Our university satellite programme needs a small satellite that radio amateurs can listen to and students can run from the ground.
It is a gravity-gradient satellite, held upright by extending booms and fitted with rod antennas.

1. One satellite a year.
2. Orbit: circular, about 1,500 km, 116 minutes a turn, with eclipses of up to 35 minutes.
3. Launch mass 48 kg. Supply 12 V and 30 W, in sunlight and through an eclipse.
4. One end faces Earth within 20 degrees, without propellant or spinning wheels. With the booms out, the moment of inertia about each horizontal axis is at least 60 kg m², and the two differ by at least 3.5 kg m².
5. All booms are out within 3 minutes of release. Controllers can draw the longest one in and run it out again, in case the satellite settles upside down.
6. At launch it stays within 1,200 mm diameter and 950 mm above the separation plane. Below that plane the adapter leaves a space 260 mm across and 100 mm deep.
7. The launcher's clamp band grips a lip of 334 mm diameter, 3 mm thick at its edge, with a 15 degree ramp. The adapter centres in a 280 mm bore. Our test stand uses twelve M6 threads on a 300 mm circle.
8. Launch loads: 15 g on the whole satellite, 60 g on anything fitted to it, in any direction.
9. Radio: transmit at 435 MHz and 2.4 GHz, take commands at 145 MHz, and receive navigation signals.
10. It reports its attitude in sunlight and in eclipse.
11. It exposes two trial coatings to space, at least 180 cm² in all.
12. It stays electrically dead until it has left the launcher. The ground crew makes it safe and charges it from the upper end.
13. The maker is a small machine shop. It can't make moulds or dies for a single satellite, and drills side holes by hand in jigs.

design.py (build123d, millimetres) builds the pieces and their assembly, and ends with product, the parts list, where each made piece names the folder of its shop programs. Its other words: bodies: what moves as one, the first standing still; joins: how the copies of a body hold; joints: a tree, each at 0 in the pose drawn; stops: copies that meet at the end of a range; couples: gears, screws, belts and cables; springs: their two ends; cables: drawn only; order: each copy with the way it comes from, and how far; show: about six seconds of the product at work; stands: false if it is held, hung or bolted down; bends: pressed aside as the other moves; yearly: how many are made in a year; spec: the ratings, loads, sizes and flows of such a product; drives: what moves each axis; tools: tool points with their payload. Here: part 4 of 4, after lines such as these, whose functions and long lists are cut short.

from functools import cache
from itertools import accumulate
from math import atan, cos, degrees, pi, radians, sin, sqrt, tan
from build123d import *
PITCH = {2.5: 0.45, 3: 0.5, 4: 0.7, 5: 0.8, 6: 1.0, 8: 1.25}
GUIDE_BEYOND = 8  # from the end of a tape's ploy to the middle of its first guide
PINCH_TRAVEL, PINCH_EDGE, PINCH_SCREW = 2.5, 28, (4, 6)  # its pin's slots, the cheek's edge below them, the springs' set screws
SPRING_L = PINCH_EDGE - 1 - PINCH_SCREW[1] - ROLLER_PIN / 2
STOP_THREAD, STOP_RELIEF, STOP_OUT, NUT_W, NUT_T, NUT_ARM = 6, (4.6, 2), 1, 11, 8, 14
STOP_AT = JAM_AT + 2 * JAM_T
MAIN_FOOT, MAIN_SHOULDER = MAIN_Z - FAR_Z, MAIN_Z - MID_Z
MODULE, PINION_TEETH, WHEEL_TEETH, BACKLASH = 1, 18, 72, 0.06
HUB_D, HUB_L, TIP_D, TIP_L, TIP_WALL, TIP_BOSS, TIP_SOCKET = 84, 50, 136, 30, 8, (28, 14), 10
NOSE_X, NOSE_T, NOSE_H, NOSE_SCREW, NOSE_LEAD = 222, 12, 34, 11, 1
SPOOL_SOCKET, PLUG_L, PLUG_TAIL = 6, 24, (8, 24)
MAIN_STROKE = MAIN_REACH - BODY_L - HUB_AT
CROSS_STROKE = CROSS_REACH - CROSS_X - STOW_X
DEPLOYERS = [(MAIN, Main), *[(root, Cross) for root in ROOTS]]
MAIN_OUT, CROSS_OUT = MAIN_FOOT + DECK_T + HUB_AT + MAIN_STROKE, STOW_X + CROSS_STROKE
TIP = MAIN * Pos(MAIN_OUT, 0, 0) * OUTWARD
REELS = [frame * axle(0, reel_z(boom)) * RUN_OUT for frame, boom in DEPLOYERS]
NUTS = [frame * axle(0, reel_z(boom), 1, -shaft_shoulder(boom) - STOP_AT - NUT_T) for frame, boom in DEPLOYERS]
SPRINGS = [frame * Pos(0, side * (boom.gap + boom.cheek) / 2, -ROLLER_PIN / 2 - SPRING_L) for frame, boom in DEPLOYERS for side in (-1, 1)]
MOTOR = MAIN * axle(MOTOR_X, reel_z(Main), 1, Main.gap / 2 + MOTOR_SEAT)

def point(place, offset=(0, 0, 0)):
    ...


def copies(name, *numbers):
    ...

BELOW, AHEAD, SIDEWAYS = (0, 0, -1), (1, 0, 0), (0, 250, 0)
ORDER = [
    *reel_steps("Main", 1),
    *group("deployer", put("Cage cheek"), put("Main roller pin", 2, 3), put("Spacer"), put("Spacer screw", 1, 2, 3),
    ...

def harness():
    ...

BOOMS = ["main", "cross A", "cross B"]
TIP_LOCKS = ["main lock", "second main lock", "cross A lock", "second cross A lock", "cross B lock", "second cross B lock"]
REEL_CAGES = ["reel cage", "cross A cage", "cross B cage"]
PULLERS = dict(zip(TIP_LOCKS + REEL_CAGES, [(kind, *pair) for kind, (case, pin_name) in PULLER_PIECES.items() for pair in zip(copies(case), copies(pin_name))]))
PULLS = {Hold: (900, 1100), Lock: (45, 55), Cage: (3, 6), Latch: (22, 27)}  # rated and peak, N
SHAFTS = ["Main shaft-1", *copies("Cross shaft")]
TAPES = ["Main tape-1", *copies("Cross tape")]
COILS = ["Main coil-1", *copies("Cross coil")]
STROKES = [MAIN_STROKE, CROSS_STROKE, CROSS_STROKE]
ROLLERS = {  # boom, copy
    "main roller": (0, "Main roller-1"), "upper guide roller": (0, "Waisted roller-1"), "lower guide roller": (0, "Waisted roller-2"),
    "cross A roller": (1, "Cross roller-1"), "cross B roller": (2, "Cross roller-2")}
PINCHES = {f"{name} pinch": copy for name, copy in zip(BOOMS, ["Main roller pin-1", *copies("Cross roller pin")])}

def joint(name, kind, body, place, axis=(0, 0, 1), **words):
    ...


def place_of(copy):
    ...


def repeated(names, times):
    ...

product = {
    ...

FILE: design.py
    "joints": [
        *[joint(f"{name} boom", "slide", f"{name} tip", frame * Pos(boom.ploy + GUIDE_BEYOND, 0), AHEAD, range=[-stroke, 0]) for name, (frame, boom), stroke in zip(BOOMS, DEPLOYERS, STROKES)],
        *[joint(f"{name} reel", "hinge", f"{name} reel", place) for name, place in zip(BOOMS, REELS)],
        joint("pinion", "hinge", "pinion", MOTOR),
        *[joint(name, "slide", name, frame, BELOW, range=[0, PINCH_TRAVEL]) for name, (frame, boom) in zip(PINCHES, DEPLOYERS)],
        *[joint(name, "hinge", name, place_of(copy), on="frame" if "guide" in name else f"{BOOMS[boom]} pinch") for name, (boom, copy) in ROLLERS.items()],
        *[joint(f"{name} stop", "slide", f"{name} stop", place, range=[STOP_AT + NUT_T - boom.thread, 0]) for name, place, (frame, boom) in zip(BOOMS, NUTS, DEPLOYERS)],
        *[joint(name, "slide", name, place_of(case), BELOW, range=[0, kind.stroke]) for name, (kind, case, moving) in PULLERS.items()],
    ],
    "couples": [
        *[{"follows": f"{name} reel", "drive": f"{name} boom", "between": [coil, tape], "friction": True} for name, coil, tape in zip(BOOMS, COILS, TAPES)],
        {"follows": "pinion", "drive": "main reel", "ratio": -WHEEL_TEETH / PINION_TEETH, "between": ["Pinion-1", "Wheel-1"]},
        *[{"follows": f"{name} stop", "drive": f"{name} reel", "ratio": -PITCH[STOP_THREAD] / 360, "between": [nut, shaft]} for name, nut, shaft in zip(BOOMS, copies("Stop nut"), SHAFTS)],
        *[{"follows": name, "drive": f"{BOOMS[boom]} boom", "between": [copy, TAPES[boom]], "friction": True} for name, (boom, copy) in ROLLERS.items()],
    ],
    "stops": [
        # Run out, each boom is stopped through its reel, by the travelling nut that meets the jam nuts; run in, by its tip.
        *[{"joint": f"{name} stop", "at": 0, "between": [nut, jam]} for name, nut, jam in zip(BOOMS, copies("Stop nut"), copies("Jam nut")[1::2])],
        {"joint": "main boom", "at": -MAIN_STROKE, "between": ["Jack screw-1", "Tip cup-1"]},
        *[{"joint": f"{BOOMS[n]} boom", "at": -CROSS_STROKE, "between": [f"Cross tip-{n}", f"Nose-{n}"]} for n in (1, 2)],
    ],
    "springs": [
        *[{"copy": tape, "from": ["frame", point(frame, (guide, 0, boom.tube / 2))], "to": [f"{name} tip", point(frame, (end, 0, boom.tube / 2))]}
          for name, tape, (frame, boom), (guide, end) in zip(BOOMS, TAPES, DEPLOYERS, [(MAIN_FOOT, MAIN_OUT + TIP_SOCKET)] + 2 * [(NOSE_X, CROSS_OUT + SPOOL_SOCKET)])],
        *[{"copy": copy, "from": ["frame", point(place)], "to": [body, point(place, (0, 0, SPRING_L))]} for copy, place, body in zip(copies("Pinch spring"), SPRINGS, repeated(PINCHES, 2))],
    ],
    "bends": [*[[TAPES[boom], copy] for name, (boom, copy) in ROLLERS.items() if "guide" not in name], *map(list, zip(TAPES, PINCHES.values())),
              *map(list, zip(copies("Nose pad"), repeated(copies("Cross tip"), 2)))],
    "drives": [
        # 0.16 N m rated at 60 rpm, and 0.24 at the bridge's current limit, through 4:1 at 0.9 to a reel of 25.2 radius.
        # Speed rises and falls over 4 s, so the tip loads the tube with 0.04 N; the slit tube buckles, bending and twisting, at 0.9 N. A sudden start or stop
        # only bows it, with 25 MPa. The end switch cuts the bridge some 10 short of the stop, unless a command overrides it, and the cage's pin then holds the reel.
        # On Earth the booms run out only on supports.
        {"joint": "main boom", "by": ["Gearmotor-1", "Gearmotor shaft-1"], "rated": 22, "peak": 34, "speed": 40, "brake": True},
        # The solenoid's spring drops its pin into the next hole of the main reel. The pullers only draw their pins, which are set again by hand from outside
        *[{"joint": name, "by": [case, moving], "rated": PULLS[kind][0], "peak": PULLS[kind][1], "speed": 100} for name, (kind, case, moving) in PULLERS.items()],
    ],
    "tools": [{"on": "Main tip-1", "at": point(TIP, (0, 0, HUB_L + TIP_L)), "payload_kg": 0}],  # a boom carries nothing but its tip
    # Rails. Array (yellow): five panels of 18 V 1.7 A and one of 18 V 0.8 A, through a diode each and the charge switch to the battery.
    # Battery: 12 V 9 Ah, with a 7 A fuse on the pack and one of 5 A on the power board. Charging stops when it is full, over 40 C, without its thermistor, or on the computer's word.
    # Bus (red): 12 V 5 A, live only with both separation switches out and the safety plug drawn; these stop every drive, and then nothing drains the battery.
    # The bus is shed under 10.2 V. Its branches are fused: drives 3 A, radios 1 A, heater (white, 0.33 A) 1 A.
    # The umbilical (red) charges the battery, reads its thermistor and programs the computer.
    # 5 V 1 A from the power board for computer and sensors. The drive board makes its own 5 V, and the radio board a switched and limited 5 V and 3.3 V.
    # Drive board, -X plug: gearmotor (blue, 0.3 A, limited to 0.45 A) with its encoder (0.125 A fuse), three magnets (green, 0.2 A, limited alike), and behind
    # the arming switch and a 2 A fuse for each boom, its pair of pin pullers (1.5 A, on three contacts a pole) and then its cage (0.5 or 0.75 A), orange and black.
    # Computer board, -X plug: four proximity switches (grey and black, a 0.125 A fuse each), and the lines that switch and reset the radios (grey).
    # Computer board, +X plug: Earth and sun sensors and magnetometer (grey, on four 0.25 A fuses), and the data links to the other trays.
    "cables": harness(),
    "order": ORDER,
    # Stowed, locked and caged for launch, then deployed as in orbit. A cross boom is wound in by a hex key in its shaft, with its cage's pin latched back.
    "show": [
        {"move": {f"{name} boom": -stroke for name, stroke in zip(BOOMS, STROKES)}, "seconds": 1.2},
        {"move": {name: kind.stroke for name, (kind, case, moving) in PULLERS.items()}, "seconds": 0.4},
        {"move": dict.fromkeys(TIP_LOCKS, 0), "seconds": 0.2},
        {"move": dict.fromkeys(REEL_CAGES, 0), "seconds": 0.2},
        {"move": {"main boom": 0}, "seconds": 2.5, "steady": True},
        {"move": {"cross A boom": 0, "cross B boom": 0}, "seconds": 1.5},
    ],
    "stands": False,  # it flies; for launch a clamp band holds its ring on the adapter
    "spec": {
        "grams": 48000, "volts": 12, "watts": 30, "mates": [["Launcher ring-1", "PCD 300"]],
        # Only the battery has a heater. The tapes are listed with what the sun brings them to: 100 C silvered, 40 C painted
        "hot": {"Battery heater-1": 35, **dict(zip(TAPES + COILS, 2 * (100, 40, 40)))},
    },
}
